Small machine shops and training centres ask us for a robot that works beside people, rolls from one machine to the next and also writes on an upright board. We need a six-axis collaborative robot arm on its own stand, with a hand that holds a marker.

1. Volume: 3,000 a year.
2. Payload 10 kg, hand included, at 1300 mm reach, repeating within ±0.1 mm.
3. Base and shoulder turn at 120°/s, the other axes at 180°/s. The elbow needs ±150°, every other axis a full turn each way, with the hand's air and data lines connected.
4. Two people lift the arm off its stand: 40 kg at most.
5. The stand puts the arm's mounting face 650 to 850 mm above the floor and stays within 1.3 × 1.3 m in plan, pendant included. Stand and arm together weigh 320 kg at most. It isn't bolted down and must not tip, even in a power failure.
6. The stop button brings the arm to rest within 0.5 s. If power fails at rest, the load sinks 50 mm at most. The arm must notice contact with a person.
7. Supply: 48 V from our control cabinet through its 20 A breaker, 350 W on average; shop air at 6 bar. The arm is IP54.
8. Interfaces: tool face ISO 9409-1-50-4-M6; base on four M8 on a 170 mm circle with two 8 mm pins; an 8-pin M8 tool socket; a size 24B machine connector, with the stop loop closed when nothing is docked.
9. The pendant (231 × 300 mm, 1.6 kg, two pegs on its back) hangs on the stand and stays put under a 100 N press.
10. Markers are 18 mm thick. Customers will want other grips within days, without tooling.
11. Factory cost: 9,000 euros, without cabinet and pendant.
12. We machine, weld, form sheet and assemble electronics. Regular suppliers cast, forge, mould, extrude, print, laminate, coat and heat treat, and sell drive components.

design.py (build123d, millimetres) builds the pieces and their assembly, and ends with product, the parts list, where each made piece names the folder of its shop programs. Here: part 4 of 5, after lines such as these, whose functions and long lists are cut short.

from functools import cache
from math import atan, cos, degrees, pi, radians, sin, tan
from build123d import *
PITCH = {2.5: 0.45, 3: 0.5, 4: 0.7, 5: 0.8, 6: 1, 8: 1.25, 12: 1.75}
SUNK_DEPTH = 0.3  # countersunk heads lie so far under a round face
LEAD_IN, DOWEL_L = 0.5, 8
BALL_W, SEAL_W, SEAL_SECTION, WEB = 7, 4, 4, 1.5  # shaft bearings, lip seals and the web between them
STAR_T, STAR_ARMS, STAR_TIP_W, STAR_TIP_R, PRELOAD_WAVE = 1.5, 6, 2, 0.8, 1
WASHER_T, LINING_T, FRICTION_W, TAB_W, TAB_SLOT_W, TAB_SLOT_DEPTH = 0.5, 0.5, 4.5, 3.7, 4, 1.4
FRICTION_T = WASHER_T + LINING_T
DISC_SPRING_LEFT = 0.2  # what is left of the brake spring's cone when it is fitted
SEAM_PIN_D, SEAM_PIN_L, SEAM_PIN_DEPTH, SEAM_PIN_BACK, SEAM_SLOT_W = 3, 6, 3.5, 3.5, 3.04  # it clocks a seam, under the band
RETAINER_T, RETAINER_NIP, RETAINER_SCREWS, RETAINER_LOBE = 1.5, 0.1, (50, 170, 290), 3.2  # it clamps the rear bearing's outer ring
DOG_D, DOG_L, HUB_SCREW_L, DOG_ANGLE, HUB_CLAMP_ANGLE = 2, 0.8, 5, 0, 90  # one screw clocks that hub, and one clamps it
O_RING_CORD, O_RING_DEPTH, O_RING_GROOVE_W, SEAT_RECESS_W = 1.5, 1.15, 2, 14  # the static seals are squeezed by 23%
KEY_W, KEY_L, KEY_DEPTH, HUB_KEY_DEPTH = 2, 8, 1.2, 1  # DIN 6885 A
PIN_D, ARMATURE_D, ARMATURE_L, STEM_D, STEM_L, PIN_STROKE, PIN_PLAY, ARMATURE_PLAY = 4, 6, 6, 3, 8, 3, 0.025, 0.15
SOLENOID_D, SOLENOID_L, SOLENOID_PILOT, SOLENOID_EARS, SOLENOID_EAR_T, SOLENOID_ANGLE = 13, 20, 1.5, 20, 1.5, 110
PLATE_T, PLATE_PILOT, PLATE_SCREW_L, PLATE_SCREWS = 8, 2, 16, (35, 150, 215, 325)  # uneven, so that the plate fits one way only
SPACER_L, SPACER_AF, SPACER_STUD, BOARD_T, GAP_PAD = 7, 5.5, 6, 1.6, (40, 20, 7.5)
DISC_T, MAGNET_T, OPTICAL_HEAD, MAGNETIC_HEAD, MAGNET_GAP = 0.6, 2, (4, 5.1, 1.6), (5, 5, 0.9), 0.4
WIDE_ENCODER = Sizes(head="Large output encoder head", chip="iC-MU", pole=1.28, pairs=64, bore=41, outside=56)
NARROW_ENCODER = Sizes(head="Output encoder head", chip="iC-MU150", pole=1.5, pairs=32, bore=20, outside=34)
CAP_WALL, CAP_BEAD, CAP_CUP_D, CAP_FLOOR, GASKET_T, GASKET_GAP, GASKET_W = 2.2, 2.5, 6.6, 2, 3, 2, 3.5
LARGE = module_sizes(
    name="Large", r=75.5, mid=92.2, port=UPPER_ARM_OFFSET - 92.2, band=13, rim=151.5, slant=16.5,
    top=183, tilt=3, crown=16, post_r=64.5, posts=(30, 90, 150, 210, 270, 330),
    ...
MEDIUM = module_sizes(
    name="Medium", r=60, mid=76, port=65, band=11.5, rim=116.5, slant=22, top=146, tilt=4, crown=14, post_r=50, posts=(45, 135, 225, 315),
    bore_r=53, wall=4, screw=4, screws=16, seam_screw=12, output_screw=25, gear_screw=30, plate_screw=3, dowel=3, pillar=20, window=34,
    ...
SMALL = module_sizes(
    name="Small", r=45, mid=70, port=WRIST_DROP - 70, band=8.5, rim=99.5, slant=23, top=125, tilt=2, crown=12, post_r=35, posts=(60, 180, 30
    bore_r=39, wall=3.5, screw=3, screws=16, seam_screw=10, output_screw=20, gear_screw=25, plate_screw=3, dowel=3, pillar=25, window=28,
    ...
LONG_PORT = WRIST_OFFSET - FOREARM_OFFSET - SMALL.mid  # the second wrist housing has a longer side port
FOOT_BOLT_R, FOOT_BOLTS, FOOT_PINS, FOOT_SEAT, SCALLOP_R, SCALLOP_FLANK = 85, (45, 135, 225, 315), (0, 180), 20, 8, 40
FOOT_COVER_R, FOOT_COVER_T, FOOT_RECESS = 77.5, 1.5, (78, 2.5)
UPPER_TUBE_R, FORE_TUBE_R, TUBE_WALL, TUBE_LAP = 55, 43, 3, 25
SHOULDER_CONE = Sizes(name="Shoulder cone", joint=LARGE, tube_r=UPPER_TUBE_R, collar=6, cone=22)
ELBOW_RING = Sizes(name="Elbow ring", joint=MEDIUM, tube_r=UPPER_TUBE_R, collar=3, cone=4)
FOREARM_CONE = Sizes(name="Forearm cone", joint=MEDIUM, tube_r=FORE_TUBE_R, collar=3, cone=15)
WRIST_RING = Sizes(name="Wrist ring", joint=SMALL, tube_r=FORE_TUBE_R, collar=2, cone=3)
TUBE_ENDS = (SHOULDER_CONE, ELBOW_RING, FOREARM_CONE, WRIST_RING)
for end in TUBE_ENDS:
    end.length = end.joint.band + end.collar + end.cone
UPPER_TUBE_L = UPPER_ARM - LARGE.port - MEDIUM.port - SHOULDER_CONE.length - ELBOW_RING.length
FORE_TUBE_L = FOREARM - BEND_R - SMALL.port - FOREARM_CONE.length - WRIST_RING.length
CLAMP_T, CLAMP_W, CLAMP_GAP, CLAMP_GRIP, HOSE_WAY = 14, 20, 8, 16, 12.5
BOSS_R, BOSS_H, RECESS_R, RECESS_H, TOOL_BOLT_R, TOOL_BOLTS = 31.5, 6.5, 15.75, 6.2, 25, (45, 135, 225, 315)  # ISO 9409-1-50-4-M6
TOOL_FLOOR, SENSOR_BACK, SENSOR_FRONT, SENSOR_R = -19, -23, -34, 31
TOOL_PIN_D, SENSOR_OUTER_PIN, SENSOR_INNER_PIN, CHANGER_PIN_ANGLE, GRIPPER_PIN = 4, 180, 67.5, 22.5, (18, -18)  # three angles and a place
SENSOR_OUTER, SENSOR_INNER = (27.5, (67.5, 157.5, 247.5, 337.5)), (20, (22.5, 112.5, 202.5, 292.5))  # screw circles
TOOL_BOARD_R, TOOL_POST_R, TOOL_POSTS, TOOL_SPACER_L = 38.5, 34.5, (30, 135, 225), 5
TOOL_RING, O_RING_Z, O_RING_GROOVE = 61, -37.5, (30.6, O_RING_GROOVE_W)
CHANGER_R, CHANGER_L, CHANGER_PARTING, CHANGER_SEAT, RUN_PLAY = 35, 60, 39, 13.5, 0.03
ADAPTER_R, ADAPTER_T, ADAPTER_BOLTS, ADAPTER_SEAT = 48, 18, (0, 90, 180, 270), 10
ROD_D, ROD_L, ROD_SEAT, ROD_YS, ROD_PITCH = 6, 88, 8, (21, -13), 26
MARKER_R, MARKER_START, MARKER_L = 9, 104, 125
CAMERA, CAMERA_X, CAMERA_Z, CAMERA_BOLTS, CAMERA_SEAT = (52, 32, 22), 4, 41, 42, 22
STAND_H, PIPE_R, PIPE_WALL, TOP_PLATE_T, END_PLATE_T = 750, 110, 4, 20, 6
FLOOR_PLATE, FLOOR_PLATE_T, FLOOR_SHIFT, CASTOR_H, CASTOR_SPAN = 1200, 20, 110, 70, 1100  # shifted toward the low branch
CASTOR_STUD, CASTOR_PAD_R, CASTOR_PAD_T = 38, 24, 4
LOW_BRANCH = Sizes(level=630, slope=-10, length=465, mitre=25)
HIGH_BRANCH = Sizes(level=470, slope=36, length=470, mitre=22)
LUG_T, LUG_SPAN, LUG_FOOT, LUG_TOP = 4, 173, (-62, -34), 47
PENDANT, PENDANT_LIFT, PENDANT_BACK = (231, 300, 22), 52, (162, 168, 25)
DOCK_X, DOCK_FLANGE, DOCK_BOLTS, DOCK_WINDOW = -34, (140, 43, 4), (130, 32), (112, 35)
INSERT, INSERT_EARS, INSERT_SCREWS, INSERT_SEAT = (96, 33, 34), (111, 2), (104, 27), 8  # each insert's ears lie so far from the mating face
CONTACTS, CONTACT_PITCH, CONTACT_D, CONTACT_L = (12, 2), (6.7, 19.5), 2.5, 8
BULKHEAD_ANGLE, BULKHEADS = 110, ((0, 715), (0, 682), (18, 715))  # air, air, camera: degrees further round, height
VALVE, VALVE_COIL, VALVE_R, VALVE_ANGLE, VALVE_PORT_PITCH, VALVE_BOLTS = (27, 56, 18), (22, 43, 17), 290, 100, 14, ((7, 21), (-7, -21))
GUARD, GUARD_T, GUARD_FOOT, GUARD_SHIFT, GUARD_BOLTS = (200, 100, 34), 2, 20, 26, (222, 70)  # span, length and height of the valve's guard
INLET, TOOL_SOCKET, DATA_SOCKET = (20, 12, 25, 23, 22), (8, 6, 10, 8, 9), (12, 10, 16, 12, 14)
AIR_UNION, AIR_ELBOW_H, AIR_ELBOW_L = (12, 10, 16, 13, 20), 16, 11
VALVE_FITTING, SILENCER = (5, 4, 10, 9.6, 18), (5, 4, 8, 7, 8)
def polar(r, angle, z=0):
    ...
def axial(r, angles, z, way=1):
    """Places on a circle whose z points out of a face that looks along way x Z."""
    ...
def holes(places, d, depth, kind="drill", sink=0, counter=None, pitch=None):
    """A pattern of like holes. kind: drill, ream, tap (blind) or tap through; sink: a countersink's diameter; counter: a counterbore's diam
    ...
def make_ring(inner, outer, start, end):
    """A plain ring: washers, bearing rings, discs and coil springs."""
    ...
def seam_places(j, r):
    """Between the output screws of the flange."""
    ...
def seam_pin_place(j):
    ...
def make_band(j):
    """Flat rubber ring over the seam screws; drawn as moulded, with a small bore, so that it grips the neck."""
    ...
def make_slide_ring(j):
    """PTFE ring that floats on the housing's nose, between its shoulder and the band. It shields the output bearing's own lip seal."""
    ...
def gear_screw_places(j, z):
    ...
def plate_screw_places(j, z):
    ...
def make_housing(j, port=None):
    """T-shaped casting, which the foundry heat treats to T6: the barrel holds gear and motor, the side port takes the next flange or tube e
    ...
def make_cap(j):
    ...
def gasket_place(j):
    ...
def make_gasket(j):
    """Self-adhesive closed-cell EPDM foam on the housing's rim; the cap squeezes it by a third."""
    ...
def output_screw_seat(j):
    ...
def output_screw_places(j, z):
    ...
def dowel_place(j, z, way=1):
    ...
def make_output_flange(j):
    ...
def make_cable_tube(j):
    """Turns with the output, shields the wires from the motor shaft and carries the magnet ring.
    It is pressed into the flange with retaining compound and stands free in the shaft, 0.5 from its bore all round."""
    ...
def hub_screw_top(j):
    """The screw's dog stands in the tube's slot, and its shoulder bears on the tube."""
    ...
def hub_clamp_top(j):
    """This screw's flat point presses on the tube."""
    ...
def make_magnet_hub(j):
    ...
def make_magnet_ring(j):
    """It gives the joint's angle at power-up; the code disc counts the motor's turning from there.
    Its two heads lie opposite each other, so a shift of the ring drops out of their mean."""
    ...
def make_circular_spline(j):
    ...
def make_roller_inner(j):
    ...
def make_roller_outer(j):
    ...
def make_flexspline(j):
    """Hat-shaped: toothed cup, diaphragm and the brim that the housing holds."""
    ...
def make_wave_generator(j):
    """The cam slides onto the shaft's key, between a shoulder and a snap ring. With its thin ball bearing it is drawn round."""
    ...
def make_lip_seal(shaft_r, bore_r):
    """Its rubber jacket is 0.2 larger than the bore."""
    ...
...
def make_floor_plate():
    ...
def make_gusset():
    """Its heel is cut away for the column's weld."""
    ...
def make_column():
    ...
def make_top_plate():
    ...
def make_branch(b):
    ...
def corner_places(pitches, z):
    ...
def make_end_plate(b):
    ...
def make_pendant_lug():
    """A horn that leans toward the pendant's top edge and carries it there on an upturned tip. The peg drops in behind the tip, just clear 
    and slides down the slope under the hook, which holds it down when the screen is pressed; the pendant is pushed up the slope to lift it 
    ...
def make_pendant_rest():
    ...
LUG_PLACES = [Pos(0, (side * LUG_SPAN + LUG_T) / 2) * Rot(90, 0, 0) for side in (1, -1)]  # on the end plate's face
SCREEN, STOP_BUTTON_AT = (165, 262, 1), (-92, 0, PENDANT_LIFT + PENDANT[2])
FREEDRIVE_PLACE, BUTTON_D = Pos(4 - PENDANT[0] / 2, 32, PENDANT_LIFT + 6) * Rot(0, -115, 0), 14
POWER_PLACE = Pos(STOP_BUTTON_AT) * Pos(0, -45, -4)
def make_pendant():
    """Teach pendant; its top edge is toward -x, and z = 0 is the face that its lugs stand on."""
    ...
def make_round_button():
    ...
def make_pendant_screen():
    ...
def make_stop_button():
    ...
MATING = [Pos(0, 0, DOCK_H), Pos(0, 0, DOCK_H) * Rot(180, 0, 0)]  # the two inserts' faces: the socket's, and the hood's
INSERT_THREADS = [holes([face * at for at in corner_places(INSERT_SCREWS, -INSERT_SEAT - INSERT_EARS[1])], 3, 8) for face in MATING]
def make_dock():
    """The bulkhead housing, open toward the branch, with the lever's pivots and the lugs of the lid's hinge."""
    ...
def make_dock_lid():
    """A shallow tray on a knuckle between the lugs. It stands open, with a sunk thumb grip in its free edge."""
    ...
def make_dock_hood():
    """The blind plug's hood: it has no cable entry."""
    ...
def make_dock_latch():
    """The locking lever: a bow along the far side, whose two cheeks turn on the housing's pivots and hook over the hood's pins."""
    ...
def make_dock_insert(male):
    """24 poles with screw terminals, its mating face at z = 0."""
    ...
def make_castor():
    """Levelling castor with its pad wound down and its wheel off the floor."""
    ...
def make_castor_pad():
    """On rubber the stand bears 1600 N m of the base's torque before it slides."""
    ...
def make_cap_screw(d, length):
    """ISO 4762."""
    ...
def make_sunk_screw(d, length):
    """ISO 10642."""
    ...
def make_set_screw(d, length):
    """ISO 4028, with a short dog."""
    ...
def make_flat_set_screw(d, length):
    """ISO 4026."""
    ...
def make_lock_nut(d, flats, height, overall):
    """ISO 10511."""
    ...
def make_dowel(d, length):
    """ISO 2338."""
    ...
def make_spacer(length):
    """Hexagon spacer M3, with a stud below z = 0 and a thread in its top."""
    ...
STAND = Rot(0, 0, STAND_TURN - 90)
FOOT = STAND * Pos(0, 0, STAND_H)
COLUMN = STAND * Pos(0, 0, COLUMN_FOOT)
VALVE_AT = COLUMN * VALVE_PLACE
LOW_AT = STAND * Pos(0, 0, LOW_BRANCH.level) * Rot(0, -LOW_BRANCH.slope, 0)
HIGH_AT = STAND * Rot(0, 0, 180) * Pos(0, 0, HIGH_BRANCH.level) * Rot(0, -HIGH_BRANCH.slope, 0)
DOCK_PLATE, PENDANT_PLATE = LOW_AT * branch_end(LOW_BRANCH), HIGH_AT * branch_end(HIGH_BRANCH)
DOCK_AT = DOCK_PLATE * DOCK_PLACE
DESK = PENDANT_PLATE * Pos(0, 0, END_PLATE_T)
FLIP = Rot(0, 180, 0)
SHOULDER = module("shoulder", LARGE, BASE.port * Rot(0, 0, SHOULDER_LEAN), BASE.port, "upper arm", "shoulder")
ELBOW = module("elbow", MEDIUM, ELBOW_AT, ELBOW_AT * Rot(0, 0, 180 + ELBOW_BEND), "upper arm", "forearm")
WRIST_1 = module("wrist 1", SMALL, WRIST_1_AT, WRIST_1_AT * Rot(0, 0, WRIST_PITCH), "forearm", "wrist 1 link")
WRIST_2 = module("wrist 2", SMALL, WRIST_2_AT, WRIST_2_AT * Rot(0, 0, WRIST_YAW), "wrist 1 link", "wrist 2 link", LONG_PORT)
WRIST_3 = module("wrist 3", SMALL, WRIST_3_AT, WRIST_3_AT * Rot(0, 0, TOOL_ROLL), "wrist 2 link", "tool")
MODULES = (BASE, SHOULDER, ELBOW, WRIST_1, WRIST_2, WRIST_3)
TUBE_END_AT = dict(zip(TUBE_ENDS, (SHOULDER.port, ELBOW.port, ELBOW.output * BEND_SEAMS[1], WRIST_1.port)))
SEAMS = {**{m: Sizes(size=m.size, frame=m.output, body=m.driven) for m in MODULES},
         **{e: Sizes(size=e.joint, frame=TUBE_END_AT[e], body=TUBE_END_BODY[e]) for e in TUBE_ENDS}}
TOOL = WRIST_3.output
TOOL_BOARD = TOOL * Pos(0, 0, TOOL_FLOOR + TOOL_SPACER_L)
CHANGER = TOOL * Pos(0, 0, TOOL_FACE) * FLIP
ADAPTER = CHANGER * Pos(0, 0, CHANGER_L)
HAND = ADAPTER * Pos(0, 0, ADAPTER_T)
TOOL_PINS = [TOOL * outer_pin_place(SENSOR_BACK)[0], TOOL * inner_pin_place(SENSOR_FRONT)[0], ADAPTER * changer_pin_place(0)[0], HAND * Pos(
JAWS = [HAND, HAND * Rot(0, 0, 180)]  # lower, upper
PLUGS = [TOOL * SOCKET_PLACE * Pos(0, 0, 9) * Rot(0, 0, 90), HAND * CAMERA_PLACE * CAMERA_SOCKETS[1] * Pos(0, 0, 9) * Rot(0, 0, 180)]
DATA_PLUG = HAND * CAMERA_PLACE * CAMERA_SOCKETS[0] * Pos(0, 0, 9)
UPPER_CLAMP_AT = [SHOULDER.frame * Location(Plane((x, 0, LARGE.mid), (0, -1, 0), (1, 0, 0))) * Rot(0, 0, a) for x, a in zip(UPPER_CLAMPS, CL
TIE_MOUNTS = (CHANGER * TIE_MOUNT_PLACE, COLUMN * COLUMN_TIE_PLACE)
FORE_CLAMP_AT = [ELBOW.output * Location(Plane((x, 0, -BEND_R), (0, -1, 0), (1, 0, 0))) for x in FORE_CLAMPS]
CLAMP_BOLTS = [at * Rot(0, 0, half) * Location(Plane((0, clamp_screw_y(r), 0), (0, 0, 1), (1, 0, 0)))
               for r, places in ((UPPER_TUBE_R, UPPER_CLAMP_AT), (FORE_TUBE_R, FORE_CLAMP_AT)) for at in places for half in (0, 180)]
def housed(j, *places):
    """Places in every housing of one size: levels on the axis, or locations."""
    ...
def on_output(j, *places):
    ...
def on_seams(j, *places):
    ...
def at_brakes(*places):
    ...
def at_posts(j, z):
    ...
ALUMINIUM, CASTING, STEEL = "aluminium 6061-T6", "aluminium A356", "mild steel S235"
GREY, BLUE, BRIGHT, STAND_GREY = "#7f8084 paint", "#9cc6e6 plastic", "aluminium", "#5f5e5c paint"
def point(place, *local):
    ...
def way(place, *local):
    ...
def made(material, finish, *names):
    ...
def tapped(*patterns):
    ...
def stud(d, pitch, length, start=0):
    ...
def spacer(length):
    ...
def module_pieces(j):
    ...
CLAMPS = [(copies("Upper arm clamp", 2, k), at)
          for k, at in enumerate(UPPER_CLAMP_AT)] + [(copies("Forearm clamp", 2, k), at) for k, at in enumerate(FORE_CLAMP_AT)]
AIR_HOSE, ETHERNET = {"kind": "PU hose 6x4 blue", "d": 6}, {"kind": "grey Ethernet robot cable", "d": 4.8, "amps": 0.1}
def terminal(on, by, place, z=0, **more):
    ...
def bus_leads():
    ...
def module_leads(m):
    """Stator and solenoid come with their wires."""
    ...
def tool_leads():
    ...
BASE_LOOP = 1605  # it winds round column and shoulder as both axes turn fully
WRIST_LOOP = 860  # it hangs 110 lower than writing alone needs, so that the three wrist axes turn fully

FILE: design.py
def dress_pack():
    """Two air hoses and the camera's data cable, in a spiral wrap outside the arm. Its loops are the reserve for the joints' full turns."""
    elbows = [HAND * at * Pos(0, 0, AIR_ELBOW_H) * Rot(90, 0, 0) for at in AIR_PORTS.places]
    ends = {"open in": terminal("Air union-1", "fitting", COLUMN * BULKHEAD_PLACES[0], AIR_UNION[4]),
            "open": terminal("Air fitting-1", "fitting", elbows[0], AIR_ELBOW_L),
            "shut in": terminal("Air union-2", "fitting", COLUMN * BULKHEAD_PLACES[1], AIR_UNION[4]),
            "shut": terminal("Air fitting-2", "fitting", elbows[1], AIR_ELBOW_L),
            "data in": terminal("Camera socket-1", "M12 4", COLUMN * BULKHEAD_PLACES[2], DATA_SOCKET[4], exit=[0, 0, -1]),
            "data": terminal("Camera-1", "M8 4", DATA_PLUG * Pos(0, 0, PLUG_H) * Rot(0, 90, 0), PLUG_L, drawn="Data plug-1")}
    holds = {f"clamp {k}": {"by": halves[0], "at": point(at, hose_way_r(r), 0, 0), "along": way(at)}
             for k, ((halves, at), r) in enumerate(zip(CLAMPS, 2 * [UPPER_TUBE_R] + 2 * [FORE_TUBE_R]), 1)}
    # Ties on the changer, which turns with the gripper, and on the column take the loops' pull and twist off the fittings and the camera's plugs
    hand, stand = [at * Pos(TIE_SLOT_X, 0, TIE_MOUNT[2] + 7) for at in TIE_MOUNTS]
    holds["hand"] = {"tie": "Tie mount-1", "at": point(hand), "along": way(CHANGER)}
    holds["stand"] = {"tie": "Tie mount-2", "at": point(stand), "along": [0.2, -0.2, -1]}
    first, last = FORE_CLAMP_AT[0] * Rot(0, 0, -50), FORE_CLAMP_AT[1] * Rot(0, 0, -35)
    holds["elbow strap"] = {"by": "tape", "on": "Forearm tube-1", "at": point(first, FORE_TUBE_R + 7.5, 0, -42), "along": way(first, 0, 1, 0)}
    holds["wrist strap"] = {"by": "tape", "on": "Forearm clamp-3", "at": point(last, FORE_TUBE_R + CLAMP_T + 7.5, 0, -4), "along": way(last, 0, -1, 0.7)}
    holds["loop"] = {"at": [-420, -35, 1634], "along": [1, 0, 0.4], "body": "forearm"}  # the second wrap begins here
    base_loop = [[120, 60, 390], [175, -40, 130], [150, -100, 330], [125, -125, 690], [100, -125, 830], [80, -125, 960]]
    elbow_loop = [[200, -200, 1465], [180, -255, 1490], [110, -275, 1485], [45, -225, 1475], [32, -140, 1505]]
    under_wrist = [[-345, -120, 1500], [-300, -60, 1400], [-300, 40, 1310], [-420, 40, 1260], [-490, -80, 1300], [-490, -160, 1350]]
    wrapped = ["stand", BASE_LOOP, *base_loop, "clamp 1", 314, "clamp 2", 490, *elbow_loop, "elbow strap", 72, "clamp 3", 313, "clamp 4"]
    wrapped_again = ["loop", 180, [-350, -28, 1643], [-300, -40, 1620], "wrist strap", WRIST_LOOP, *under_wrist, "hand"]
    return {"name": "Dress pack", "ends": ends, "holds": holds,
            "runs": [["open in", 140, "stand"], ["shut in", 140, "stand"], ["data in", 60, "stand"], {"via": wrapped, "cover": "spiral"},
                     ["clamp 4", 205, [-420, -45, 1588], [-462, -42, 1608], "loop"], {"via": wrapped_again, "cover": "spiral"},
                     ["hand", 92, "open"], ["hand", 95, "shut"], ["hand", 125, "data"]],
            "cables": [*[{**AIR_HOSE, "from": f"{line} in", "to": line} for line in ("open", "shut")], {**ETHERNET, "from": "data in", "to": "data"}]}


def stand_lines():
    """From the valve up the column to the unions, and from the camera's socket down; supply hose and cables go on along the floor."""
    def onward(y):
        return {"by": "open", "at": point(VALVE_AT, 531, y, 5 - COLUMN_FOOT), "out": way(VALVE_AT, -1, 0, 0)}

    ports = [terminal(f"Valve fitting-{k}", "fitting", VALVE_AT * at, VALVE_FITTING[4], fitted_in_place=True) for k, at in enumerate(HOSE_PORTS, 1)]
    inner = [COLUMN * at * FLIP for at in BULKHEAD_PLACES]
    ends = {"open": ports[0], "shut": ports[1], "box": onward(-60), "open out": terminal("Air union-1", "fitting", inner[0], AIR_UNION[1]),
            "shut out": terminal("Air union-2", "fitting", inner[1], AIR_UNION[1]),
            "data": terminal("Camera socket-1", "M12 4", inner[2], DATA_SOCKET[1], fitted_in_place=True)}
    holds = {"top": {"at": point(COLUMN, *polar(30, BULKHEAD_ANGLE, 510)), "along": [0, 0, -1]},
             "grommet": {"by": "Grommet-1", "at": point(COLUMN * GROMMET_PLACE, 0, 0, -PIPE_WALL / 2), "along": way(COLUMN * GROMMET_PLACE)}}
    coil = terminal("Valve-1", "lead", VALVE_AT * Pos(0, VALVE[1] / 2, VALVE[2] / 2) * Rot(-90, 0, 0), VALVE_COIL[1])
    return [{"name": "Column lines", "after": "Valve screw-2", "ends": ends, "holds": holds,
             "runs": [["open out", 165, "top"], ["shut out", 130, "top"], ["data", 160, "top"],
                      {"via": ["top", 520, point(COLUMN, *polar(30, BULKHEAD_ANGLE, 110)), "grommet"], "cover": "ties"},
                      ["grommet", 164, "open"], ["grommet", 168, "shut"], ["grommet", 786, point(VALVE_AT, 0, -60, 8), point(VALVE_AT, 311, -60, 6), "box"]],
             "cables": [*[{**AIR_HOSE, "from": line, "to": f"{line} out"} for line in ("open", "shut")], {**ETHERNET, "from": "box", "to": "data"}]},
            {"name": "Air supply", "after": "Valve screw-2", "ends": {"valve": ports[2], "air": onward(0)}, "runs": [["valve", 541, point(VALVE_AT, 331, 0, 7), "air"]],
             "cables": [{**AIR_HOSE, "from": "air", "to": "valve"}]},
            {"name": "Valve cable", "after": "Valve screw-2", "ends": {"coil": coil, "box": onward(90)},
             "runs": [["coil", 596, point(VALVE_AT, 30, 105, 6), point(VALVE_AT, 371, 100, 6), "box"]],
             "cables": [{"kind": "2x0.25 grey cable", "d": 4, "from": "box", "to": "coil", "amps": 0.1}]}]


def dock_lines():
    """The machine socket's cable goes up the low branch, down the column and out under the floor plate to the box's terminals."""
    nets = ("STOP1_OUT", "STOP1_IN", "STOP2_OUT", "STOP2_IN", "+24V", "0V", "DI0", "DI1", "DI2", "DO0", "DO1", "DO2")
    colours = ("white", "brown", "green", "yellow", "grey", "pink", "blue", "red", "black", "violet", "grey-pink", "red-blue")  # DIN 47100
    backs = [DOCK_AT * face * Pos(0, CONTACT_PITCH[1] / 2, -INSERT[2]) * Rot(180, 0, 0) for face in MATING]
    socket_row, plug_row, vent = backs[0], backs[1] * Pos(0, CONTACT_PITCH[1]), COLUMN * DOCK_GROMMET_PLACE
    ends = {"socket": terminal("Dock socket insert-1", "ferrule", socket_row, row=way(DOCK_AT, 1, 0, 0), pitch=CONTACT_PITCH[0]),
            "box": {"by": "open", "at": point(STAND, -510, 60, 5), "out": way(STAND, 1, 0, 0)}}
    cable = {"name": "Dock cable", "after": "Dock socket insert-1", "ends": ends,
             "runs": [["socket", 1610, point(LOW_AT, 280, 0, -60), point(vent, 0, 0, -25), point(vent, 0, 0, 20),
                       point(COLUMN, 30, -25, 460), point(COLUMN, 20, -25, 0), point(STAND, -90, -10, 8), "box"]],
             "cables": [{"kind": "12x0.25 grey cable", "d": 7.4, "from": "socket", "to": "box",
                         "cores": [[net, str(k), str(k), colour, 0.5] for k, (net, colour) in enumerate(zip(nets, colours), 1)]}]}

    def pole(k):
        return terminal("Dock plug insert-1", "ferrule", plug_row * Pos((k - (CONTACTS[0] + 1) / 2) * CONTACT_PITCH[0], 0))

    # While no machine is docked, the blind plug bridges both channels of the stop loop
    return [cable, *[{"name": f"Stop bridge {k}", "after": "Dock plug insert-1", "ends": {"a": pole(2 * k - 1), "b": pole(2 * k)}, "runs": [["a", 30, "b"]],
                      "wires": [[f"STOP{k}_OUT>STOP{k}_IN", "a.1", "b.1", "AWG24 yellow silicone", 0.1]]} for k in (1, 2)]]


def pendant_cable():
    gland = DESK * Pos(60, -LUG_SPAN / 2 + 15, PENDANT_LIFT - 12) * Rot(0, 90, 0)
    return {"name": "Pendant cable", "ends": {"pendant": terminal("Pendant-1", "lead", gland), "box": {"by": "open", "at": [200, 600, 5], "out": [0, -1, 0]}},
            "runs": [["pendant", 805, [150, 490, 570], [185, 500, 290], "box"]],
            "cables": [{"kind": "black hybrid pendant cable", "d": 7, "from": "pendant", "to": "box", "amps": 1.5}]}


def harnesses():
    return [*[lead for m in MODULES for lead in module_leads(m)], *bus_leads(), *tool_leads(), dress_pack(), *stand_lines(), *dock_lines(), pendant_cable()]


if __name__ == "__main__":
    assembly = Compound(children=[
        STAND * Pos(0, 0, CASTOR_H) * make_floor_plate(),  # Floor plate-1
        *[STAND * at * make_castor() for at in CASTOR_PLACES],  # Castor
        *[STAND * at * make_castor_pad() for at in CASTOR_PLACES],  # Castor pad
        *[STAND * at * Pos(0, 0, COLUMN_FOOT) * make_lock_nut(12, 18, 10.8, 14.4) for at in CASTOR_PLACES],  # Castor nut
        COLUMN * make_column(),  # Column-1
        *[COLUMN * at * make_gusset() for at in GUSSET_PLACES],  # Gusset
        FOOT * Pos(0, 0, -TOP_PLATE_T) * make_top_plate(),  # Top plate-1
        LOW_AT * make_branch(LOW_BRANCH),  # Low branch-1
        HIGH_AT * make_branch(HIGH_BRANCH),  # High branch-1
        DOCK_PLATE * make_end_plate(LOW_BRANCH),  # Dock plate-1
        PENDANT_PLATE * make_end_plate(HIGH_BRANCH),  # Pendant plate-1
        *[DESK * at * make_pendant_lug() for at in LUG_PLACES],  # Pendant lug
        *[DESK * at * make_pendant_rest() for at in LUG_PLACES],  # Pendant rest
        DESK * make_pendant(),  # Pendant-1
        DESK * make_pendant_screen(),  # Pendant screen-1
        DESK * Pos(STOP_BUTTON_AT) * make_stop_button(),  # Stop button-1
        DESK * FREEDRIVE_PLACE * make_round_button(),  # Freedrive button-1
        DESK * POWER_PLACE * make_round_button(),  # Power button-1
        DOCK_AT * make_dock(),  # Dock housing-1
        DOCK_AT * make_dock_lid(),  # Dock lid-1
        DOCK_AT * make_dock_latch(),  # Dock latch-1
        DOCK_AT * make_dock_hood(),  # Dock hood-1
        DOCK_AT * MATING[0] * make_dock_insert(False),  # Dock socket insert-1
        DOCK_AT * MATING[1] * make_dock_insert(True),  # Dock plug insert-1
        *[DOCK_AT * face * at * make_cap_screw(3, 8) for face in MATING for at in corner_places(INSERT_SCREWS, -INSERT_SEAT)],  # Insert screw
        *[DOCK_AT * at * make_cap_screw(4, 10) for at in corner_places(DOCK_BOLTS, DOCK_FLANGE[2])],  # Dock screw
        *[COLUMN * at * make_panel_fitting(*AIR_UNION) for at in BULKHEAD_PLACES[:2]],  # Air union
        COLUMN * BULKHEAD_PLACES[2] * make_panel_fitting(*DATA_SOCKET),  # Camera socket-1
        *[COLUMN * at * make_grommet() for at in (GROMMET_PLACE, DOCK_GROMMET_PLACE)],  # Grommet
        VALVE_AT * make_valve(),  # Valve-1
        *[VALVE_AT * at * make_panel_fitting(*VALVE_FITTING) for at in HOSE_PORTS],  # Valve fitting
        *[VALVE_AT * at * make_panel_fitting(*SILENCER) for at in EXHAUST_PORTS],  # Silencer
        *[VALVE_AT * at * make_cap_screw(3, 25) for at in valve_bolt_places(VALVE[2])],  # Valve screw
        COLUMN * GUARD_PLACE * make_valve_guard(),  # Valve guard-1
        *[COLUMN * GUARD_PLACE * at * make_cap_screw(4, 10) for at in corner_places(GUARD_BOLTS, GUARD_T)],  # Guard screw
        FOOT * make_foot(),  # Foot-1
        FOOT * Pos(0, 0, FOOT_RECESS[1] - FOOT_COVER_T) * make_foot_cover(),  # Foot cover-1
        *[FOOT * at * make_cap_screw(8, 35) for at in axial(FOOT_BOLT_R, FOOT_BOLTS, FOOT_SEAT)],  # Foot bolt
        *[FOOT * at * make_dowel(8, 20) for at in axial(FOOT_BOLT_R, FOOT_PINS, -12)],  # Foot pin
        FOOT * INLET_PLACE * make_panel_fitting(*INLET),  # Arm socket-1
        *[at * make_housing(LARGE) for at in housed(LARGE)],  # Large housing
        ELBOW.frame * make_housing(MEDIUM),  # Medium housing-1
        *[m.frame * make_housing(SMALL) for m in (WRIST_1, WRIST_3)],  # Small housing
        WRIST_2.frame * make_housing(SMALL, LONG_PORT),  # Long small housing-1
        *[at * make_flexspline(LARGE) for at in housed(LARGE)],  # Large flexspline
        *[at * make_roller_outer(LARGE) for at in housed(LARGE)],  # Large roller bearing outer ring
        *[at * make_roller_inner(LARGE) for at in on_output(LARGE)],  # Large roller bearing inner ring
        *[at * make_circular_spline(LARGE) for at in on_output(LARGE)],  # Large circular spline
        *[at * make_wave_generator(LARGE) for at in housed(LARGE)],  # Large wave generator
        *[at * make_cap_screw(LARGE.screw, LARGE.gear_screw) for at in housed(LARGE, *gear_screw_places(LARGE, LARGE.spline_end + 0.5))],  # Large gear screw
        *[at * make_output_flange(LARGE) for at in on_output(LARGE)],  # Large output flange
        *[at * make_cap_screw(LARGE.screw, LARGE.output_screw) for at in on_output(LARGE, *output_screw_places(LARGE, output_screw_seat(LARGE)))],  # Large output screw
        *[at * make_dowel(LARGE.dowel, DOWEL_L) for at in on_output(LARGE, *dowel_place(LARGE, LARGE.flange - LARGE.dowel))],  # Large dowel
        *[at * make_o_ring(LARGE.flange_ring) for at in on_output(LARGE, Pos(0, 0, LARGE.flange - O_RING_DEPTH / 2))],  # Large flange O-ring
        *[at * make_o_ring(LARGE.seat_ring) for at in housed(LARGE, LARGE.seat + O_RING_DEPTH / 2)],  # Large seat O-ring
        *[at * make_lip_seal(LARGE.track_r, LARGE.front_seal_r) for at in on_output(LARGE, Pos(0, 0, LARGE.flange - SEAL_W))],  # Large front lip seal
        *[at * make_lip_seal(LARGE.shaft_r, LARGE.shaft_r + SEAL_SECTION) for at in housed(LARGE, Pos(0, 0, LARGE.hub + SEAL_W) * FLIP)],  # Large rear lip seal
        *[at * make_cable_tube(LARGE) for at in on_output(LARGE)],  # Large cable tube
        *[at * make_stator(LARGE) for at in housed(LARGE)],  # Large stator
        *[at * make_rotor(LARGE) for at in housed(LARGE)],  # Large rotor
        *[at * make_motor_shaft(LARGE) for at in housed(LARGE)],  # Large motor shaft
        *[at * make_ball_inner(LARGE) for at in housed(LARGE, LARGE.back - BALL_W, LARGE.rear_ball)],  # Large ball bearing inner ring
        *[at * make_ball_outer(LARGE) for at in housed(LARGE, LARGE.back - BALL_W, LARGE.rear_ball)],  # Large ball bearing outer ring
        *[at * make_preload_spring(LARGE) for at in housed(LARGE, LARGE.web)],  # Large preload wave washer
        *[at * make_bearing_plate(LARGE) for at in housed(LARGE)],  # Large bearing plate
        *[at * make_cap_screw(LARGE.plate_screw, PLATE_SCREW_L) for at in housed(LARGE, *plate_screw_places(LARGE, LARGE.deck))],  # Large plate screw
        *[at * make_retainer(LARGE) for at in housed(LARGE, LARGE.retainer)],  # Large bearing retainer
        *[at * make_snap_ring(LARGE, LARGE.shaft_r) for at in housed(LARGE, LARGE.retainer)],  # Large bearing snap ring
        *[at * make_snap_ring(LARGE, LARGE.nose_r) for at in housed(LARGE, LARGE.cam_start - LARGE.ring_t)],  # Large cam snap ring
        *[at * make_disc_spring(LARGE) for at in housed(LARGE, LARGE.collar - (LARGE.spring_cone - DISC_SPRING_LEFT) / 2)],  # Large disc spring
        *[at * make_friction_washer(LARGE) for at in housed(LARGE, LARGE.star - FRICTION_T, LARGE.clip - WASHER_T)],  # Large friction washer
        *[at * make_brake_lining(LARGE) for at in housed(LARGE, LARGE.star - LINING_T, LARGE.star + STAR_T)],  # Large brake lining
        *[at * make_brake_star(LARGE) for at in housed(LARGE, LARGE.star)],  # Large brake star
        *[at * make_circlip(LARGE) for at in housed(LARGE, LARGE.clip)],  # Large circlip
        *[at * make_disc_hub(LARGE) for at in housed(LARGE)],  # Large disc hub
        *[at * make_code_disc(LARGE) for at in housed(LARGE)],  # Large encoder disc
        *[at * make_magnet_hub(LARGE) for at in on_output(LARGE)],  # Large magnet hub
        *[at * make_magnet_ring(LARGE) for at in on_output(LARGE)],  # Large encoder magnet ring
        *[at * make_drive_board(LARGE) for at in housed(LARGE, LARGE.board)],  # Large drive board
        *[at * make_spacer(LARGE.pillar) for at in at_posts(LARGE, LARGE.board_top)],  # Large cap pillar
        *[at * make_gasket(LARGE) for at in housed(LARGE, gasket_place(LARGE))],  # Large cap gasket
        *[at * make_cap(LARGE) for at in housed(LARGE)],  # Large cap
        *[at * make_slide_ring(LARGE) for at in housed(LARGE)],  # Large slide ring
        *[at * make_sunk_screw(LARGE.screw, LARGE.seam_screw) for at in on_seams(LARGE, *seam_places(LARGE, LARGE.neck_r - SUNK_DEPTH))],  # Large seam screw
        *[at * make_band(LARGE) for at in on_seams(LARGE)],  # Large band
        *[at * make_flexspline(MEDIUM) for at in housed(MEDIUM)],  # Medium flexspline
        *[at * make_roller_outer(MEDIUM) for at in housed(MEDIUM)],  # Medium roller bearing outer ring
        *[at * make_roller_inner(MEDIUM) for at in on_output(MEDIUM)],  # Medium roller bearing inner ring
        *[at * make_circular_spline(MEDIUM) for at in on_output(MEDIUM)],  # Medium circular spline
        *[at * make_wave_generator(MEDIUM) for at in housed(MEDIUM)],  # Medium wave generator
        *[at * make_cap_screw(MEDIUM.screw, MEDIUM.gear_screw) for at in housed(MEDIUM, *gear_screw_places(MEDIUM, MEDIUM.spline_end + 0.5))],  # Medium gear screw
        *[at * make_output_flange(MEDIUM) for at in on_output(MEDIUM)],  # Medium output flange
        *[at * make_cap_screw(MEDIUM.screw, MEDIUM.output_screw) for at in on_output(MEDIUM, *output_screw_places(MEDIUM, output_screw_seat(MEDIUM)))],  # Medium output screw
        *[at * make_dowel(MEDIUM.dowel, DOWEL_L) for at in on_output(MEDIUM, *dowel_place(MEDIUM, MEDIUM.flange - MEDIUM.dowel))],  # Medium dowel

        *[at * make_o_ring(MEDIUM.flange_ring) for at in on_output(MEDIUM, Pos(0, 0, MEDIUM.flange - O_RING_DEPTH / 2))],  # Medium flange O-ring
        *[at * make_o_ring(MEDIUM.seat_ring) for at in housed(MEDIUM, MEDIUM.seat + O_RING_DEPTH / 2)],  # Medium seat O-ring
        *[at * make_lip_seal(MEDIUM.track_r, MEDIUM.front_seal_r) for at in on_output(MEDIUM, Pos(0, 0, MEDIUM.flange - SEAL_W))],  # Medium front lip seal
        *[at * make_lip_seal(MEDIUM.shaft_r, MEDIUM.shaft_r + SEAL_SECTION) for at in housed(MEDIUM, Pos(0, 0, MEDIUM.hub + SEAL_W) * FLIP)],  # Medium rear lip seal
        *[at * make_cable_tube(MEDIUM) for at in on_output(MEDIUM)],  # Medium cable tube
        *[at * make_stator(MEDIUM) for at in housed(MEDIUM)],  # Medium stator
        *[at * make_rotor(MEDIUM) for at in housed(MEDIUM)],  # Medium rotor
        *[at * make_motor_shaft(MEDIUM) for at in housed(MEDIUM)],  # Medium motor shaft
        *[at * make_ball_inner(MEDIUM) for at in housed(MEDIUM, MEDIUM.back - BALL_W, MEDIUM.rear_ball)],  # Medium ball bearing inner ring
        *[at * make_ball_outer(MEDIUM) for at in housed(MEDIUM, MEDIUM.back - BALL_W, MEDIUM.rear_ball)],  # Medium ball bearing outer ring
        *[at * make_preload_spring(MEDIUM) for at in housed(MEDIUM, MEDIUM.web)],  # Medium preload wave washer
        *[at * make_bearing_plate(MEDIUM) for at in housed(MEDIUM)],  # Medium bearing plate
        *[at * make_cap_screw(MEDIUM.plate_screw, PLATE_SCREW_L) for at in housed(MEDIUM, *plate_screw_places(MEDIUM, MEDIUM.deck))],  # Medium plate screw
        *[at * make_retainer(MEDIUM) for at in housed(MEDIUM, MEDIUM.retainer)],  # Medium bearing retainer
        *[at * make_snap_ring(MEDIUM, MEDIUM.shaft_r) for at in housed(MEDIUM, MEDIUM.retainer)],  # Medium bearing snap ring
        *[at * make_snap_ring(MEDIUM, MEDIUM.nose_r) for at in housed(MEDIUM, MEDIUM.cam_start - MEDIUM.ring_t)],  # Medium cam snap ring
        *[at * make_disc_spring(MEDIUM) for at in housed(MEDIUM, MEDIUM.collar - (MEDIUM.spring_cone - DISC_SPRING_LEFT) / 2)],  # Medium disc spring
        *[at * make_friction_washer(MEDIUM) for at in housed(MEDIUM, MEDIUM.star - FRICTION_T, MEDIUM.clip - WASHER_T)],  # Medium friction washer
        *[at * make_brake_lining(MEDIUM) for at in housed(MEDIUM, MEDIUM.star - LINING_T, MEDIUM.star + STAR_T)],  # Medium brake lining
        *[at * make_brake_star(MEDIUM) for at in housed(MEDIUM, MEDIUM.star)],  # Medium brake star
        *[at * make_circlip(MEDIUM) for at in housed(MEDIUM, MEDIUM.clip)],  # Medium circlip
        *[at * make_disc_hub(MEDIUM) for at in housed(MEDIUM)],  # Medium disc hub
        *[at * make_code_disc(MEDIUM) for at in housed(MEDIUM)],  # Medium encoder disc
        *[at * make_magnet_hub(MEDIUM) for at in on_output(MEDIUM)],  # Medium magnet hub
        *[at * make_magnet_ring(MEDIUM) for at in on_output(MEDIUM)],  # Medium encoder magnet ring
        *[at * make_drive_board(MEDIUM) for at in housed(MEDIUM, MEDIUM.board)],  # Medium drive board
        *[at * make_spacer(MEDIUM.pillar) for at in at_posts(MEDIUM, MEDIUM.board_top)],  # Medium cap pillar
        *[at * make_gasket(MEDIUM) for at in housed(MEDIUM, gasket_place(MEDIUM))],  # Medium cap gasket
        *[at * make_cap(MEDIUM) for at in housed(MEDIUM)],  # Medium cap
        *[at * make_slide_ring(MEDIUM) for at in housed(MEDIUM)],  # Medium slide ring
        *[at * make_sunk_screw(MEDIUM.screw, MEDIUM.seam_screw) for at in on_seams(MEDIUM, *seam_places(MEDIUM, MEDIUM.neck_r - SUNK_DEPTH))],  # Medium seam screw
        *[at * make_band(MEDIUM) for at in on_seams(MEDIUM)],  # Medium band
        *[at * make_flexspline(SMALL) for at in housed(SMALL)],  # Small flexspline
        *[at * make_roller_outer(SMALL) for at in housed(SMALL)],  # Small roller bearing outer ring
        *[at * make_roller_inner(SMALL) for at in on_output(SMALL)],  # Small roller bearing inner ring
        *[at * make_circular_spline(SMALL) for at in on_output(SMALL)],  # Small circular spline
        *[at * make_wave_generator(SMALL) for at in housed(SMALL)],  # Small wave generator
        *[at * make_cap_screw(SMALL.screw, SMALL.gear_screw) for at in housed(SMALL, *gear_screw_places(SMALL, SMALL.spline_end + 0.5))],  # Small gear screw
        *[at * make_output_flange(SMALL) for at in on_output(SMALL)],  # Small output flange
        *[at * make_cap_screw(SMALL.screw, SMALL.output_screw) for at in on_output(SMALL, *output_screw_places(SMALL, output_screw_seat(SMALL)))],  # Small output screw
        *[at * make_dowel(SMALL.dowel, DOWEL_L) for at in on_output(SMALL, *dowel_place(SMALL, SMALL.flange - SMALL.dowel))],  # Small dowel
        *[at * make_o_ring(SMALL.flange_ring) for at in on_output(SMALL, Pos(0, 0, SMALL.flange - O_RING_DEPTH / 2))],  # Small flange O-ring
        *[at * make_o_ring(SMALL.seat_ring) for at in housed(SMALL, SMALL.seat + O_RING_DEPTH / 2)],  # Small seat O-ring
        *[at * make_lip_seal(SMALL.track_r, SMALL.front_seal_r) for at in on_output(SMALL, Pos(0, 0, SMALL.flange - SEAL_W))],  # Small front lip seal
        *[at * make_lip_seal(SMALL.shaft_r, SMALL.shaft_r + SEAL_SECTION) for at in housed(SMALL, Pos(0, 0, SMALL.hub + SEAL_W) * FLIP)],  # Small rear lip seal
        *[at * make_cable_tube(SMALL) for at in on_output(SMALL)],  # Small cable tube
        *[at * make_stator(SMALL) for at in housed(SMALL)],  # Small stator
        *[at * make_rotor(SMALL) for at in housed(SMALL)],  # Small rotor
        *[at * make_motor_shaft(SMALL) for at in housed(SMALL)],  # Small motor shaft
        *[at * make_ball_inner(SMALL) for at in housed(SMALL, SMALL.back - BALL_W, SMALL.rear_ball)],  # Small ball bearing inner ring
        *[at * make_ball_outer(SMALL) for at in housed(SMALL, SMALL.back - BALL_W, SMALL.rear_ball)],  # Small ball bearing outer ring
        *[at * make_preload_spring(SMALL) for at in housed(SMALL, SMALL.web)],  # Small preload wave washer
        *[at * make_bearing_plate(SMALL) for at in housed(SMALL)],  # Small bearing plate
        *[at * make_cap_screw(SMALL.plate_screw, PLATE_SCREW_L) for at in housed(SMALL, *plate_screw_places(SMALL, SMALL.deck))],  # Small plate screw
        *[at * make_retainer(SMALL) for at in housed(SMALL, SMALL.retainer)],  # Small bearing retainer
        *[at * make_snap_ring(SMALL, SMALL.shaft_r) for at in housed(SMALL, SMALL.retainer)],  # Small bearing snap ring
        *[at * make_snap_ring(SMALL, SMALL.nose_r) for at in housed(SMALL, SMALL.cam_start - SMALL.ring_t)],  # Small cam snap ring
        *[at * make_disc_spring(SMALL) for at in housed(SMALL, SMALL.collar - (SMALL.spring_cone - DISC_SPRING_LEFT) / 2)],  # Small disc spring
        *[at * make_friction_washer(SMALL) for at in housed(SMALL, SMALL.star - FRICTION_T, SMALL.clip - WASHER_T)],  # Small friction washer
        *[at * make_brake_lining(SMALL) for at in housed(SMALL, SMALL.star - LINING_T, SMALL.star + STAR_T)],  # Small brake lining
        *[at * make_brake_star(SMALL) for at in housed(SMALL, SMALL.star)],  # Small brake star
        *[at * make_circlip(SMALL) for at in housed(SMALL, SMALL.clip)],  # Small circlip
        *[at * make_disc_hub(SMALL) for at in housed(SMALL)],  # Small disc hub
        *[at * make_code_disc(SMALL) for at in housed(SMALL)],  # Small encoder disc
        *[at * make_magnet_hub(SMALL) for at in on_output(SMALL)],  # Small magnet hub
        *[at * make_magnet_ring(SMALL) for at in on_output(SMALL)],  # Small encoder magnet ring
        *[at * make_drive_board(SMALL) for at in housed(SMALL, SMALL.board)],  # Small drive board
        *[at * make_spacer(SMALL.pillar) for at in at_posts(SMALL, SMALL.board_top)],  # Small cap pillar
        *[at * make_gasket(SMALL) for at in housed(SMALL, gasket_place(SMALL))],  # Small cap gasket
        *[at * make_cap(SMALL) for at in housed(SMALL)],  # Small cap
        *[at * make_slide_ring(SMALL) for at in housed(SMALL)],  # Small slide ring
        *[at * make_sunk_screw(SMALL.screw, SMALL.seam_screw) for at in on_seams(SMALL, *seam_places(SMALL, SMALL.neck_r - SUNK_DEPTH))],  # Small seam screw
        *[at * make_band(SMALL) for at in on_seams(SMALL)],  # Small band
        *[m.frame * key_place(m.size) * make_key() for m in MODULES],  # Shaft key
        *[at * make_brake_pin() for at in at_brakes(Pos(0, 0, PIN_STROKE))],  # Brake pin
        *[at * make_plunger() for at in at_brakes(Pos(0, 0, PIN_STROKE))],  # Solenoid plunger
        *[at * make_pin_spring() for at in at_brakes(Pos(0, 0, PIN_STROKE + ARMATURE_L))],  # Brake spring
        *[at * make_solenoid() for at in at_brakes(Location())],  # Brake solenoid
        *[at * make_cap_screw(2.5, 6) for at in at_brakes(*ear_places(SOLENOID_EAR_T))],  # Solenoid screw
        *[m.frame * at * make_cap_screw(2.5, 6) for m in MODULES for at in retainer_screw_places(m.size, m.size.retainer + RETAINER_T)],  # Retainer screw
        *[at * make_gap_pad() for j in COOLED for at in housed(j, gap_pad_place(j))],  # Gap pad
        *[s.frame * seam_pin_place(s.size) * Pos(0, 0, -SEAM_PIN_DEPTH) * make_dowel(SEAM_PIN_D, SEAM_PIN_L) for s in SEAMS.values()],  # Seam pin
        *[m.frame * optical_head_place(m.size) * make_read_head(OPTICAL_HEAD) for m in MODULES],  # Motor encoder head
        *[at * make_read_head(MAGNETIC_HEAD) for at in housed(LARGE, *magnetic_head_places(LARGE))],  # Large output encoder head
        *[at * make_read_head(MAGNETIC_HEAD) for j in (MEDIUM, SMALL) for at in housed(j, *magnetic_head_places(j))],  # Output encoder head
        *[m.output * hub_screw_top(m.size) * make_set_screw(3, HUB_SCREW_L) for m in MODULES],  # Hub set screw
        *[m.output * hub_clamp_top(m.size) * make_flat_set_screw(3, HUB_SCREW_L) for m in MODULES],  # Hub clamp screw
        *[at * make_spacer(SPACER_L) for j in (LARGE, MEDIUM, SMALL) for at in at_posts(j, j.deck)],  # Board spacer
        *[at * make_cap_screw(3, 8) for j in (LARGE, MEDIUM, SMALL) for at in at_posts(j, j.cup + CAP_FLOOR)],  # Cap screw
        SHOULDER.port * make_tube_end(SHOULDER_CONE),  # Shoulder cone-1
        SHOULDER.port * Pos(0, 0, SHOULDER_CONE.length) * make_arm_tube(UPPER_TUBE_R, UPPER_TUBE_L),  # Upper arm tube-1
        ELBOW.port * make_tube_end(ELBOW_RING),  # Elbow ring-1
        ELBOW.output * make_elbow_bend(),  # Elbow bend-1
        TUBE_END_AT[FOREARM_CONE] * make_tube_end(FOREARM_CONE),  # Forearm cone-1
        TUBE_END_AT[FOREARM_CONE] * Pos(0, 0, FOREARM_CONE.length) * make_arm_tube(FORE_TUBE_R, FORE_TUBE_L),  # Forearm tube-1
        WRIST_1.port * make_tube_end(WRIST_RING),  # Wrist ring-1
        *[TUBE_END_AT[e] * at * make_sunk_screw(3, 8) for e in TUBE_ENDS for at in lock_screw_places(e.tube_r - SUNK_DEPTH, e.length + LOCK_SCREW_Z)],  # Tube screw
        TOOL * make_tool_housing(),  # Tool housing-1
        TOOL * make_force_sensor(),  # Force sensor-1
        TOOL * make_tool_flange(),  # Tool flange-1
        TOOL * Pos(0, 0, O_RING_Z) * make_o_ring(TOOL_RING),  # Flange seal-1
        *[at * Pos(0, 0, -DOWEL_L / 2) * make_dowel(TOOL_PIN_D, DOWEL_L) for at in TOOL_PINS],  # Tool pin
        *[TOOL * at * make_cap_screw(4, 12) for at in axial(*SENSOR_INNER, SENSOR_SEAT)],  # Flange screw
        *[TOOL * at * make_cap_screw(4, 10) for at in axial(*SENSOR_OUTER, TOOL_FLOOR)],  # Sensor screw
        *[TOOL * at * make_ring(1.6, 3, 0, TOOL_SPACER_L) for at in axial(TOOL_POST_R, TOOL_POSTS, TOOL_FLOOR)],  # Tool board spacer
        TOOL_BOARD * make_tool_board(),  # Tool board-1
        *[TOOL_BOARD * at * make_cap_screw(3, 12) for at in axial(TOOL_POST_R, TOOL_POSTS, BOARD_T)],  # Tool board screw
        TOOL * SOCKET_PLACE * make_panel_fitting(*TOOL_SOCKET),  # Tool socket-1
        CHANGER * make_changer(),  # Tool changer-1
        CHANGER * make_changer_tool_half(),  # Changer tool half-1
        CHANGER * make_changer_block(),  # Changer block-1
        CHANGER * LOCK_PLACE * make_changer_catch(),  # Changer catch-1
        *[CHANGER * at * make_cap_screw(6, 20) for at in axial(TOOL_BOLT_R, TOOL_BOLTS, CHANGER_SEAT)],  # Changer screw
        *[at * make_tie_mount() for at in TIE_MOUNTS],  # Tie mount
        *[at * Pos(TIE_SCREW_X, 0, TIE_SCREW_SEAT) * make_cap_screw(4, 10) for at in TIE_MOUNTS],  # Tie mount screw
        ADAPTER * make_adapter(),  # Gripper plate-1
        *[CHANGER * at * make_cap_screw(6, 20) for at in axial(TOOL_BOLT_R, ADAPTER_BOLTS, TOOL_HALF_SEAT, -1)],  # Gripper plate screw
        HAND * make_gripper_body(),  # Gripper body-1
        *[HAND * at * make_port_plug() for at in PORT_PLUGS],  # Port plug
        *[HAND * at * make_cap_screw(5, 20) for at in gripper_bolt_places(-ADAPTER_SEAT)],  # Gripper screw
        *[HAND * at * make_air_elbow() for at in AIR_PORTS.places],  # Air fitting
        *[at * make_jaw() for at in JAWS],  # Gripper jaw
        *[jaw * at * make_dowel(ROD_D, ROD_L) for jaw in JAWS for at in ROD_PLACES],  # Gripper rod
        *[at * make_finger() for at in JAWS],  # Finger
        *[jaw * at * make_cap_screw(6, 16) for jaw in JAWS for at in jaw_bolt_places(FINGER_SEAT)],  # Finger screw
        HAND * Pos(0, 0, MARKER_START) * make_marker(),  # Marker-1
        HAND * Pos(0, 0, MARKER_START) * make_marker_nose(),  # Marker nose-1
        HAND * CAMERA_PLACE * make_camera(),  # Camera-1
        *[HAND * CAMERA_PLACE * at * make_port_plug() for at in LAMP_SCREWS],  # Lamp screw
        *[HAND * at * Pos(0, 0, CAMERA_SEAT) * make_cap_screw(4, 30) for at in CAMERA_THREADS.places],  # Camera screw
        DATA_PLUG * make_angled_plug(),  # Data plug-1
        *[at * make_angled_plug() for at in PLUGS],  # Tool plug
        *[at * Rot(0, 0, half) * make_hose_clamp(UPPER_TUBE_R) for at in UPPER_CLAMP_AT for half in (0, 180)],  # Upper arm clamp
        *[at * Rot(0, 0, half) * make_hose_clamp(FORE_TUBE_R) for at in FORE_CLAMP_AT for half in (0, 180)],  # Forearm clamp
        *[at * Pos(0, 0, CLAMP_GRIP / 2) * make_cap_screw(4, 22) for at in CLAMP_BOLTS],  # Clamp screw
        *[at * FLIP * Pos(0, 0, CLAMP_GRIP / 2) * make_lock_nut(4, 7, 3.2, 5) for at in CLAMP_BOLTS],  # Clamp nut
    ])

    gripper = {"bought": "parallel gripper, twin pneumatic cylinder of 20 mm bore, rod guided, 6 bar", "material": "aluminium", "finish": "#77735f paint"}
    changer = {"bought": "manual tool changer for ISO 9409-1-50-4-M6", "material": "aluminium"}
    camera = {"bought": "vision sensor with lamp, 24 V 4 W, Ethernet"}
    plug = {"material": "TPU", "threads": tapped(holes([Location()], 8, PLUG_THREAD, pitch=1))}
    pendant = {"bought": "teach pendant, 12 inch touch screen, 12 V, with two-channel emergency stop", "material": "PC-ABS"}
    marker = {"bought": "whiteboard marker", "material": "PP", "prop": True}
    solenoid = {"bought": f"pull solenoid actuator 13 x 20 with conical pole, 3 mm stroke, {COIL.volts} V 2 W without end, {COIL.supply} V 8 W at 25% duty",
                "material": "steel", "finish": "zinc steel"}
    dock = {"bought": "bulkhead housing size 24B with hinged lid and one lever", "material": "aluminium"}
    castor = {"bought": "levelling castor M12 with rubber pad, 250 kg"}
    nickel = {"material": "brass", "finish": "nickel"}
    product = {
        "name": "Six-axis collaborative robot arm, 10 kg, 1300 mm, on a stand, with marker gripper",
        "yearly": 3000,
        "pieces": {
            **made(CASTING, GREY, "Large housing", "Medium housing", "Small housing", "Long small housing", "Elbow bend"),
            **made(ALUMINIUM, BRIGHT, "Foot", "Tool housing", "Tool flange", *[e.name for e in TUBE_ENDS]),
            **made("aluminium 5052-H32", BRIGHT, "Foot cover"),
            **made("aluminium 6063-T6", BRIGHT, "Upper arm tube", "Forearm tube"),
            **module_pieces(LARGE), **module_pieces(MEDIUM), **module_pieces(SMALL),
            **made("alloy steel 42CrMo4", "steel", "Brake pin"),
            **made("spring steel", "steel", "Brake spring"),
            **made("FR4", "green plastic", "Tool board"),
            **made(ALUMINIUM, "#7f7968 paint", "Gripper plate"),
            **made("PETG", "#3445a0 plastic", "Finger"),
            **made("PP", "#45464d plastic", "Upper arm clamp", "Forearm clamp"),
            **made(STEEL, STAND_GREY, "Floor plate", "Column", "Gusset", "Top plate", "Low branch", "High branch", "Dock plate",
                   "Pendant plate", "Pendant lug", "Pendant rest"),
            **made("steel DC01", STAND_GREY, "Valve guard"),
            "Brake solenoid": {**solenoid, "grams": 15}, "Solenoid plunger": {**solenoid, "grams": 2},
            "Motor encoder head": {"bought": "reflective optical encoder chip AEDR-8300, 3.3 V", "material": "epoxy", "finish": "black plastic", "grams": 0.1},
            **{e.head: {"bought": f"absolute magnetic encoder chip {e.chip} for {e.pole} mm poles, 5 V", "material": "epoxy", "finish": "black plastic", "grams": 0.1}
               for e in (WIDE_ENCODER, NARROW_ENCODER)},
            "Board spacer": spacer(SPACER_L),
            "Hub set screw": {"bought": f"dog point set screw ISO 4028 M3 x {HUB_SCREW_L}", "material": "steel", "finish": "blackened steel",
                              "threads": stud(3, PITCH[3], HUB_SCREW_L - DOG_L)},
            "Gap pad": {"bought": "soft thermal gap pad {} x {} x {}, 5 W/m K".format(*GAP_PAD), "material": "silicone", "finish": "#8fa3b8 rubber", "grams": 17},
            "Force sensor": {"bought": "six-axis force and torque sensor 62 x 11, range 300 N and 30 N m, overload 2000 N and 100 N m, 3.3 V 50 mA",
                             "material": "steel", "finish": "steel", "grams": 180, "threads": tapped(SENSOR_THREADS)},
            "Flange seal": {"bought": f"ORING {TOOL_RING}x{O_RING_CORD}"},
            "Arm socket": {"bought": "M23 panel socket, 12 pins, 8 A a pin, with potted leads", **nickel, "grams": 55, "threads": stud(INLET[0], 1.5, INLET[1])},
            "Tool socket": {"bought": "M8 panel socket, 8 pins, with leads", **nickel,
                            "threads": stud(TOOL_SOCKET[0], 0.5, TOOL_SOCKET[1]) + stud(8, 1, PLUG_THREAD, TOOL_SOCKET[4])},
            "Camera socket": {"bought": "M12 bulkhead coupler, 4 pins", **nickel, "threads": stud(DATA_SOCKET[0], 1, DATA_SOCKET[1])},
            "Air union": {"bought": "push-in bulkhead union for 6 mm hose", **nickel, "threads": stud(AIR_UNION[0], 1, AIR_UNION[1])},
            "Air fitting": {"bought": "push-in swivel elbow M5 for 6 mm hose", **nickel, "threads": stud(5, PITCH[5], 4)},
            "Valve": {"bought": "5/2 solenoid valve, M5 ports, spring return, 24 V 2.5 W, with cable",
                      "material": "aluminium", "finish": BRIGHT, "grams": 120, "threads": tapped(VALVE_THREADS)},
            "Valve fitting": {"bought": "straight push-in fitting M5 for 6 mm hose", **nickel, "threads": stud(5, PITCH[5], VALVE_FITTING[1])},
            "Silencer": {"bought": "sintered exhaust silencer M5", "material": "brass", "finish": "bronze", "threads": stud(5, PITCH[5], SILENCER[1])},
            "Grommet": {"bought": "grommet for a 20 mm hole, 11.5 mm bore", "material": "rubber NBR", "finish": "black rubber"},
            "Shaft key": {"bought": f"parallel key DIN 6885 A {KEY_W} x {KEY_W} x {KEY_L}", "material": "steel C45", "finish": "steel"},
            "Tool plug": {"bought": "M8 angled plug, 8 pins", **plug, "finish": "#6fa98a plastic"},
            "Data plug": {"bought": "M8 angled plug, 4 pins", **plug, "finish": "black plastic"},
            "Tool changer": {**changer, "finish": "#2b2c45 paint", "grams": 270, "threads": tapped(TIE_THREAD)},
            "Changer tool half": {**changer, "finish": "#3a3f9a paint", "grams": 190},
            "Changer block": {**changer, "finish": "#eceef6 paint", "grams": 45}, "Changer catch": {**changer, "material": "steel", "finish": "chrome"},
            "Tie mount": {"bought": "screw-on cable tie mount for M4", "material": "PA6", "finish": "black plastic"},
            "Gripper body": {**gripper, "grams": 620, "threads": tapped(CAMERA_THREADS, AIR_PORTS, GRIPPER_THREADS, PORT_THREADS)},
            "Gripper jaw": {**gripper, "threads": tapped(JAW_THREADS)},
            "Gripper rod": {**gripper, "material": "steel", "finish": "chrome"},
            "Port plug": {**gripper, **nickel, "threads": stud(PORT_PLUG_D, 1, PORT_PLUG_SEAT, PORT_PLUG_SEAT)},
            "Camera": {**camera, "material": "aluminium", "finish": "black paint", "grams": 130,
                       "threads": [{**thread, "male": True} for thread in tapped(holes([at * Pos(0, 0, 9) for at in CAMERA_SOCKETS], 8, PLUG_THREAD, pitch=1))]},
            "Lamp screw": {**camera, **nickel},
            "Marker": {**marker, "finish": "white plastic", "grams": 12}, "Marker nose": {**marker, "finish": "#ee8040 plastic", "grams": 5},
            "Pendant": {**pendant, "finish": "#8d9294 plastic", "grams": 1300},
            "Freedrive button": {**pendant, "finish": "black plastic"}, "Power button": {**pendant, "finish": "#c9cdc9 plastic"},
            "Pendant screen": {**pendant, "finish": "black plastic", "grams": 260}, "Stop button": {**pendant, "finish": "#d8453a plastic", "grams": 40},
            "Dock housing": {**dock, "finish": "#85868a paint", "threads": tapped(INSERT_THREADS[0])}, "Dock lid": {**dock, "finish": "#9a9c9e paint"},
            "Dock latch": {**dock, "material": "steel", "finish": "zinc steel"},
            "Dock hood": {"bought": "blind hood size 24B for one lever", "material": "aluminium", "finish": "#8a8d96 paint", "threads": tapped(INSERT_THREADS[1])},
            **{f"Dock {half} insert": {"bought": f"{sex} insert size 24B, 24 poles, 16 A, screw terminals", "material": "PC", "finish": "#c9c5b4 plastic", "grams": 130}
               for half, sex in (("socket", "female"), ("plug", "male"))},
            "Castor": {**castor, "material": "aluminium", "finish": "black paint", "grams": 650, "threads": stud(12, PITCH[12], CASTOR_STUD, CASTOR_H + CASTOR_STUD)},
            "Castor pad": {**castor, "material": "rubber NBR", "finish": "black rubber"},
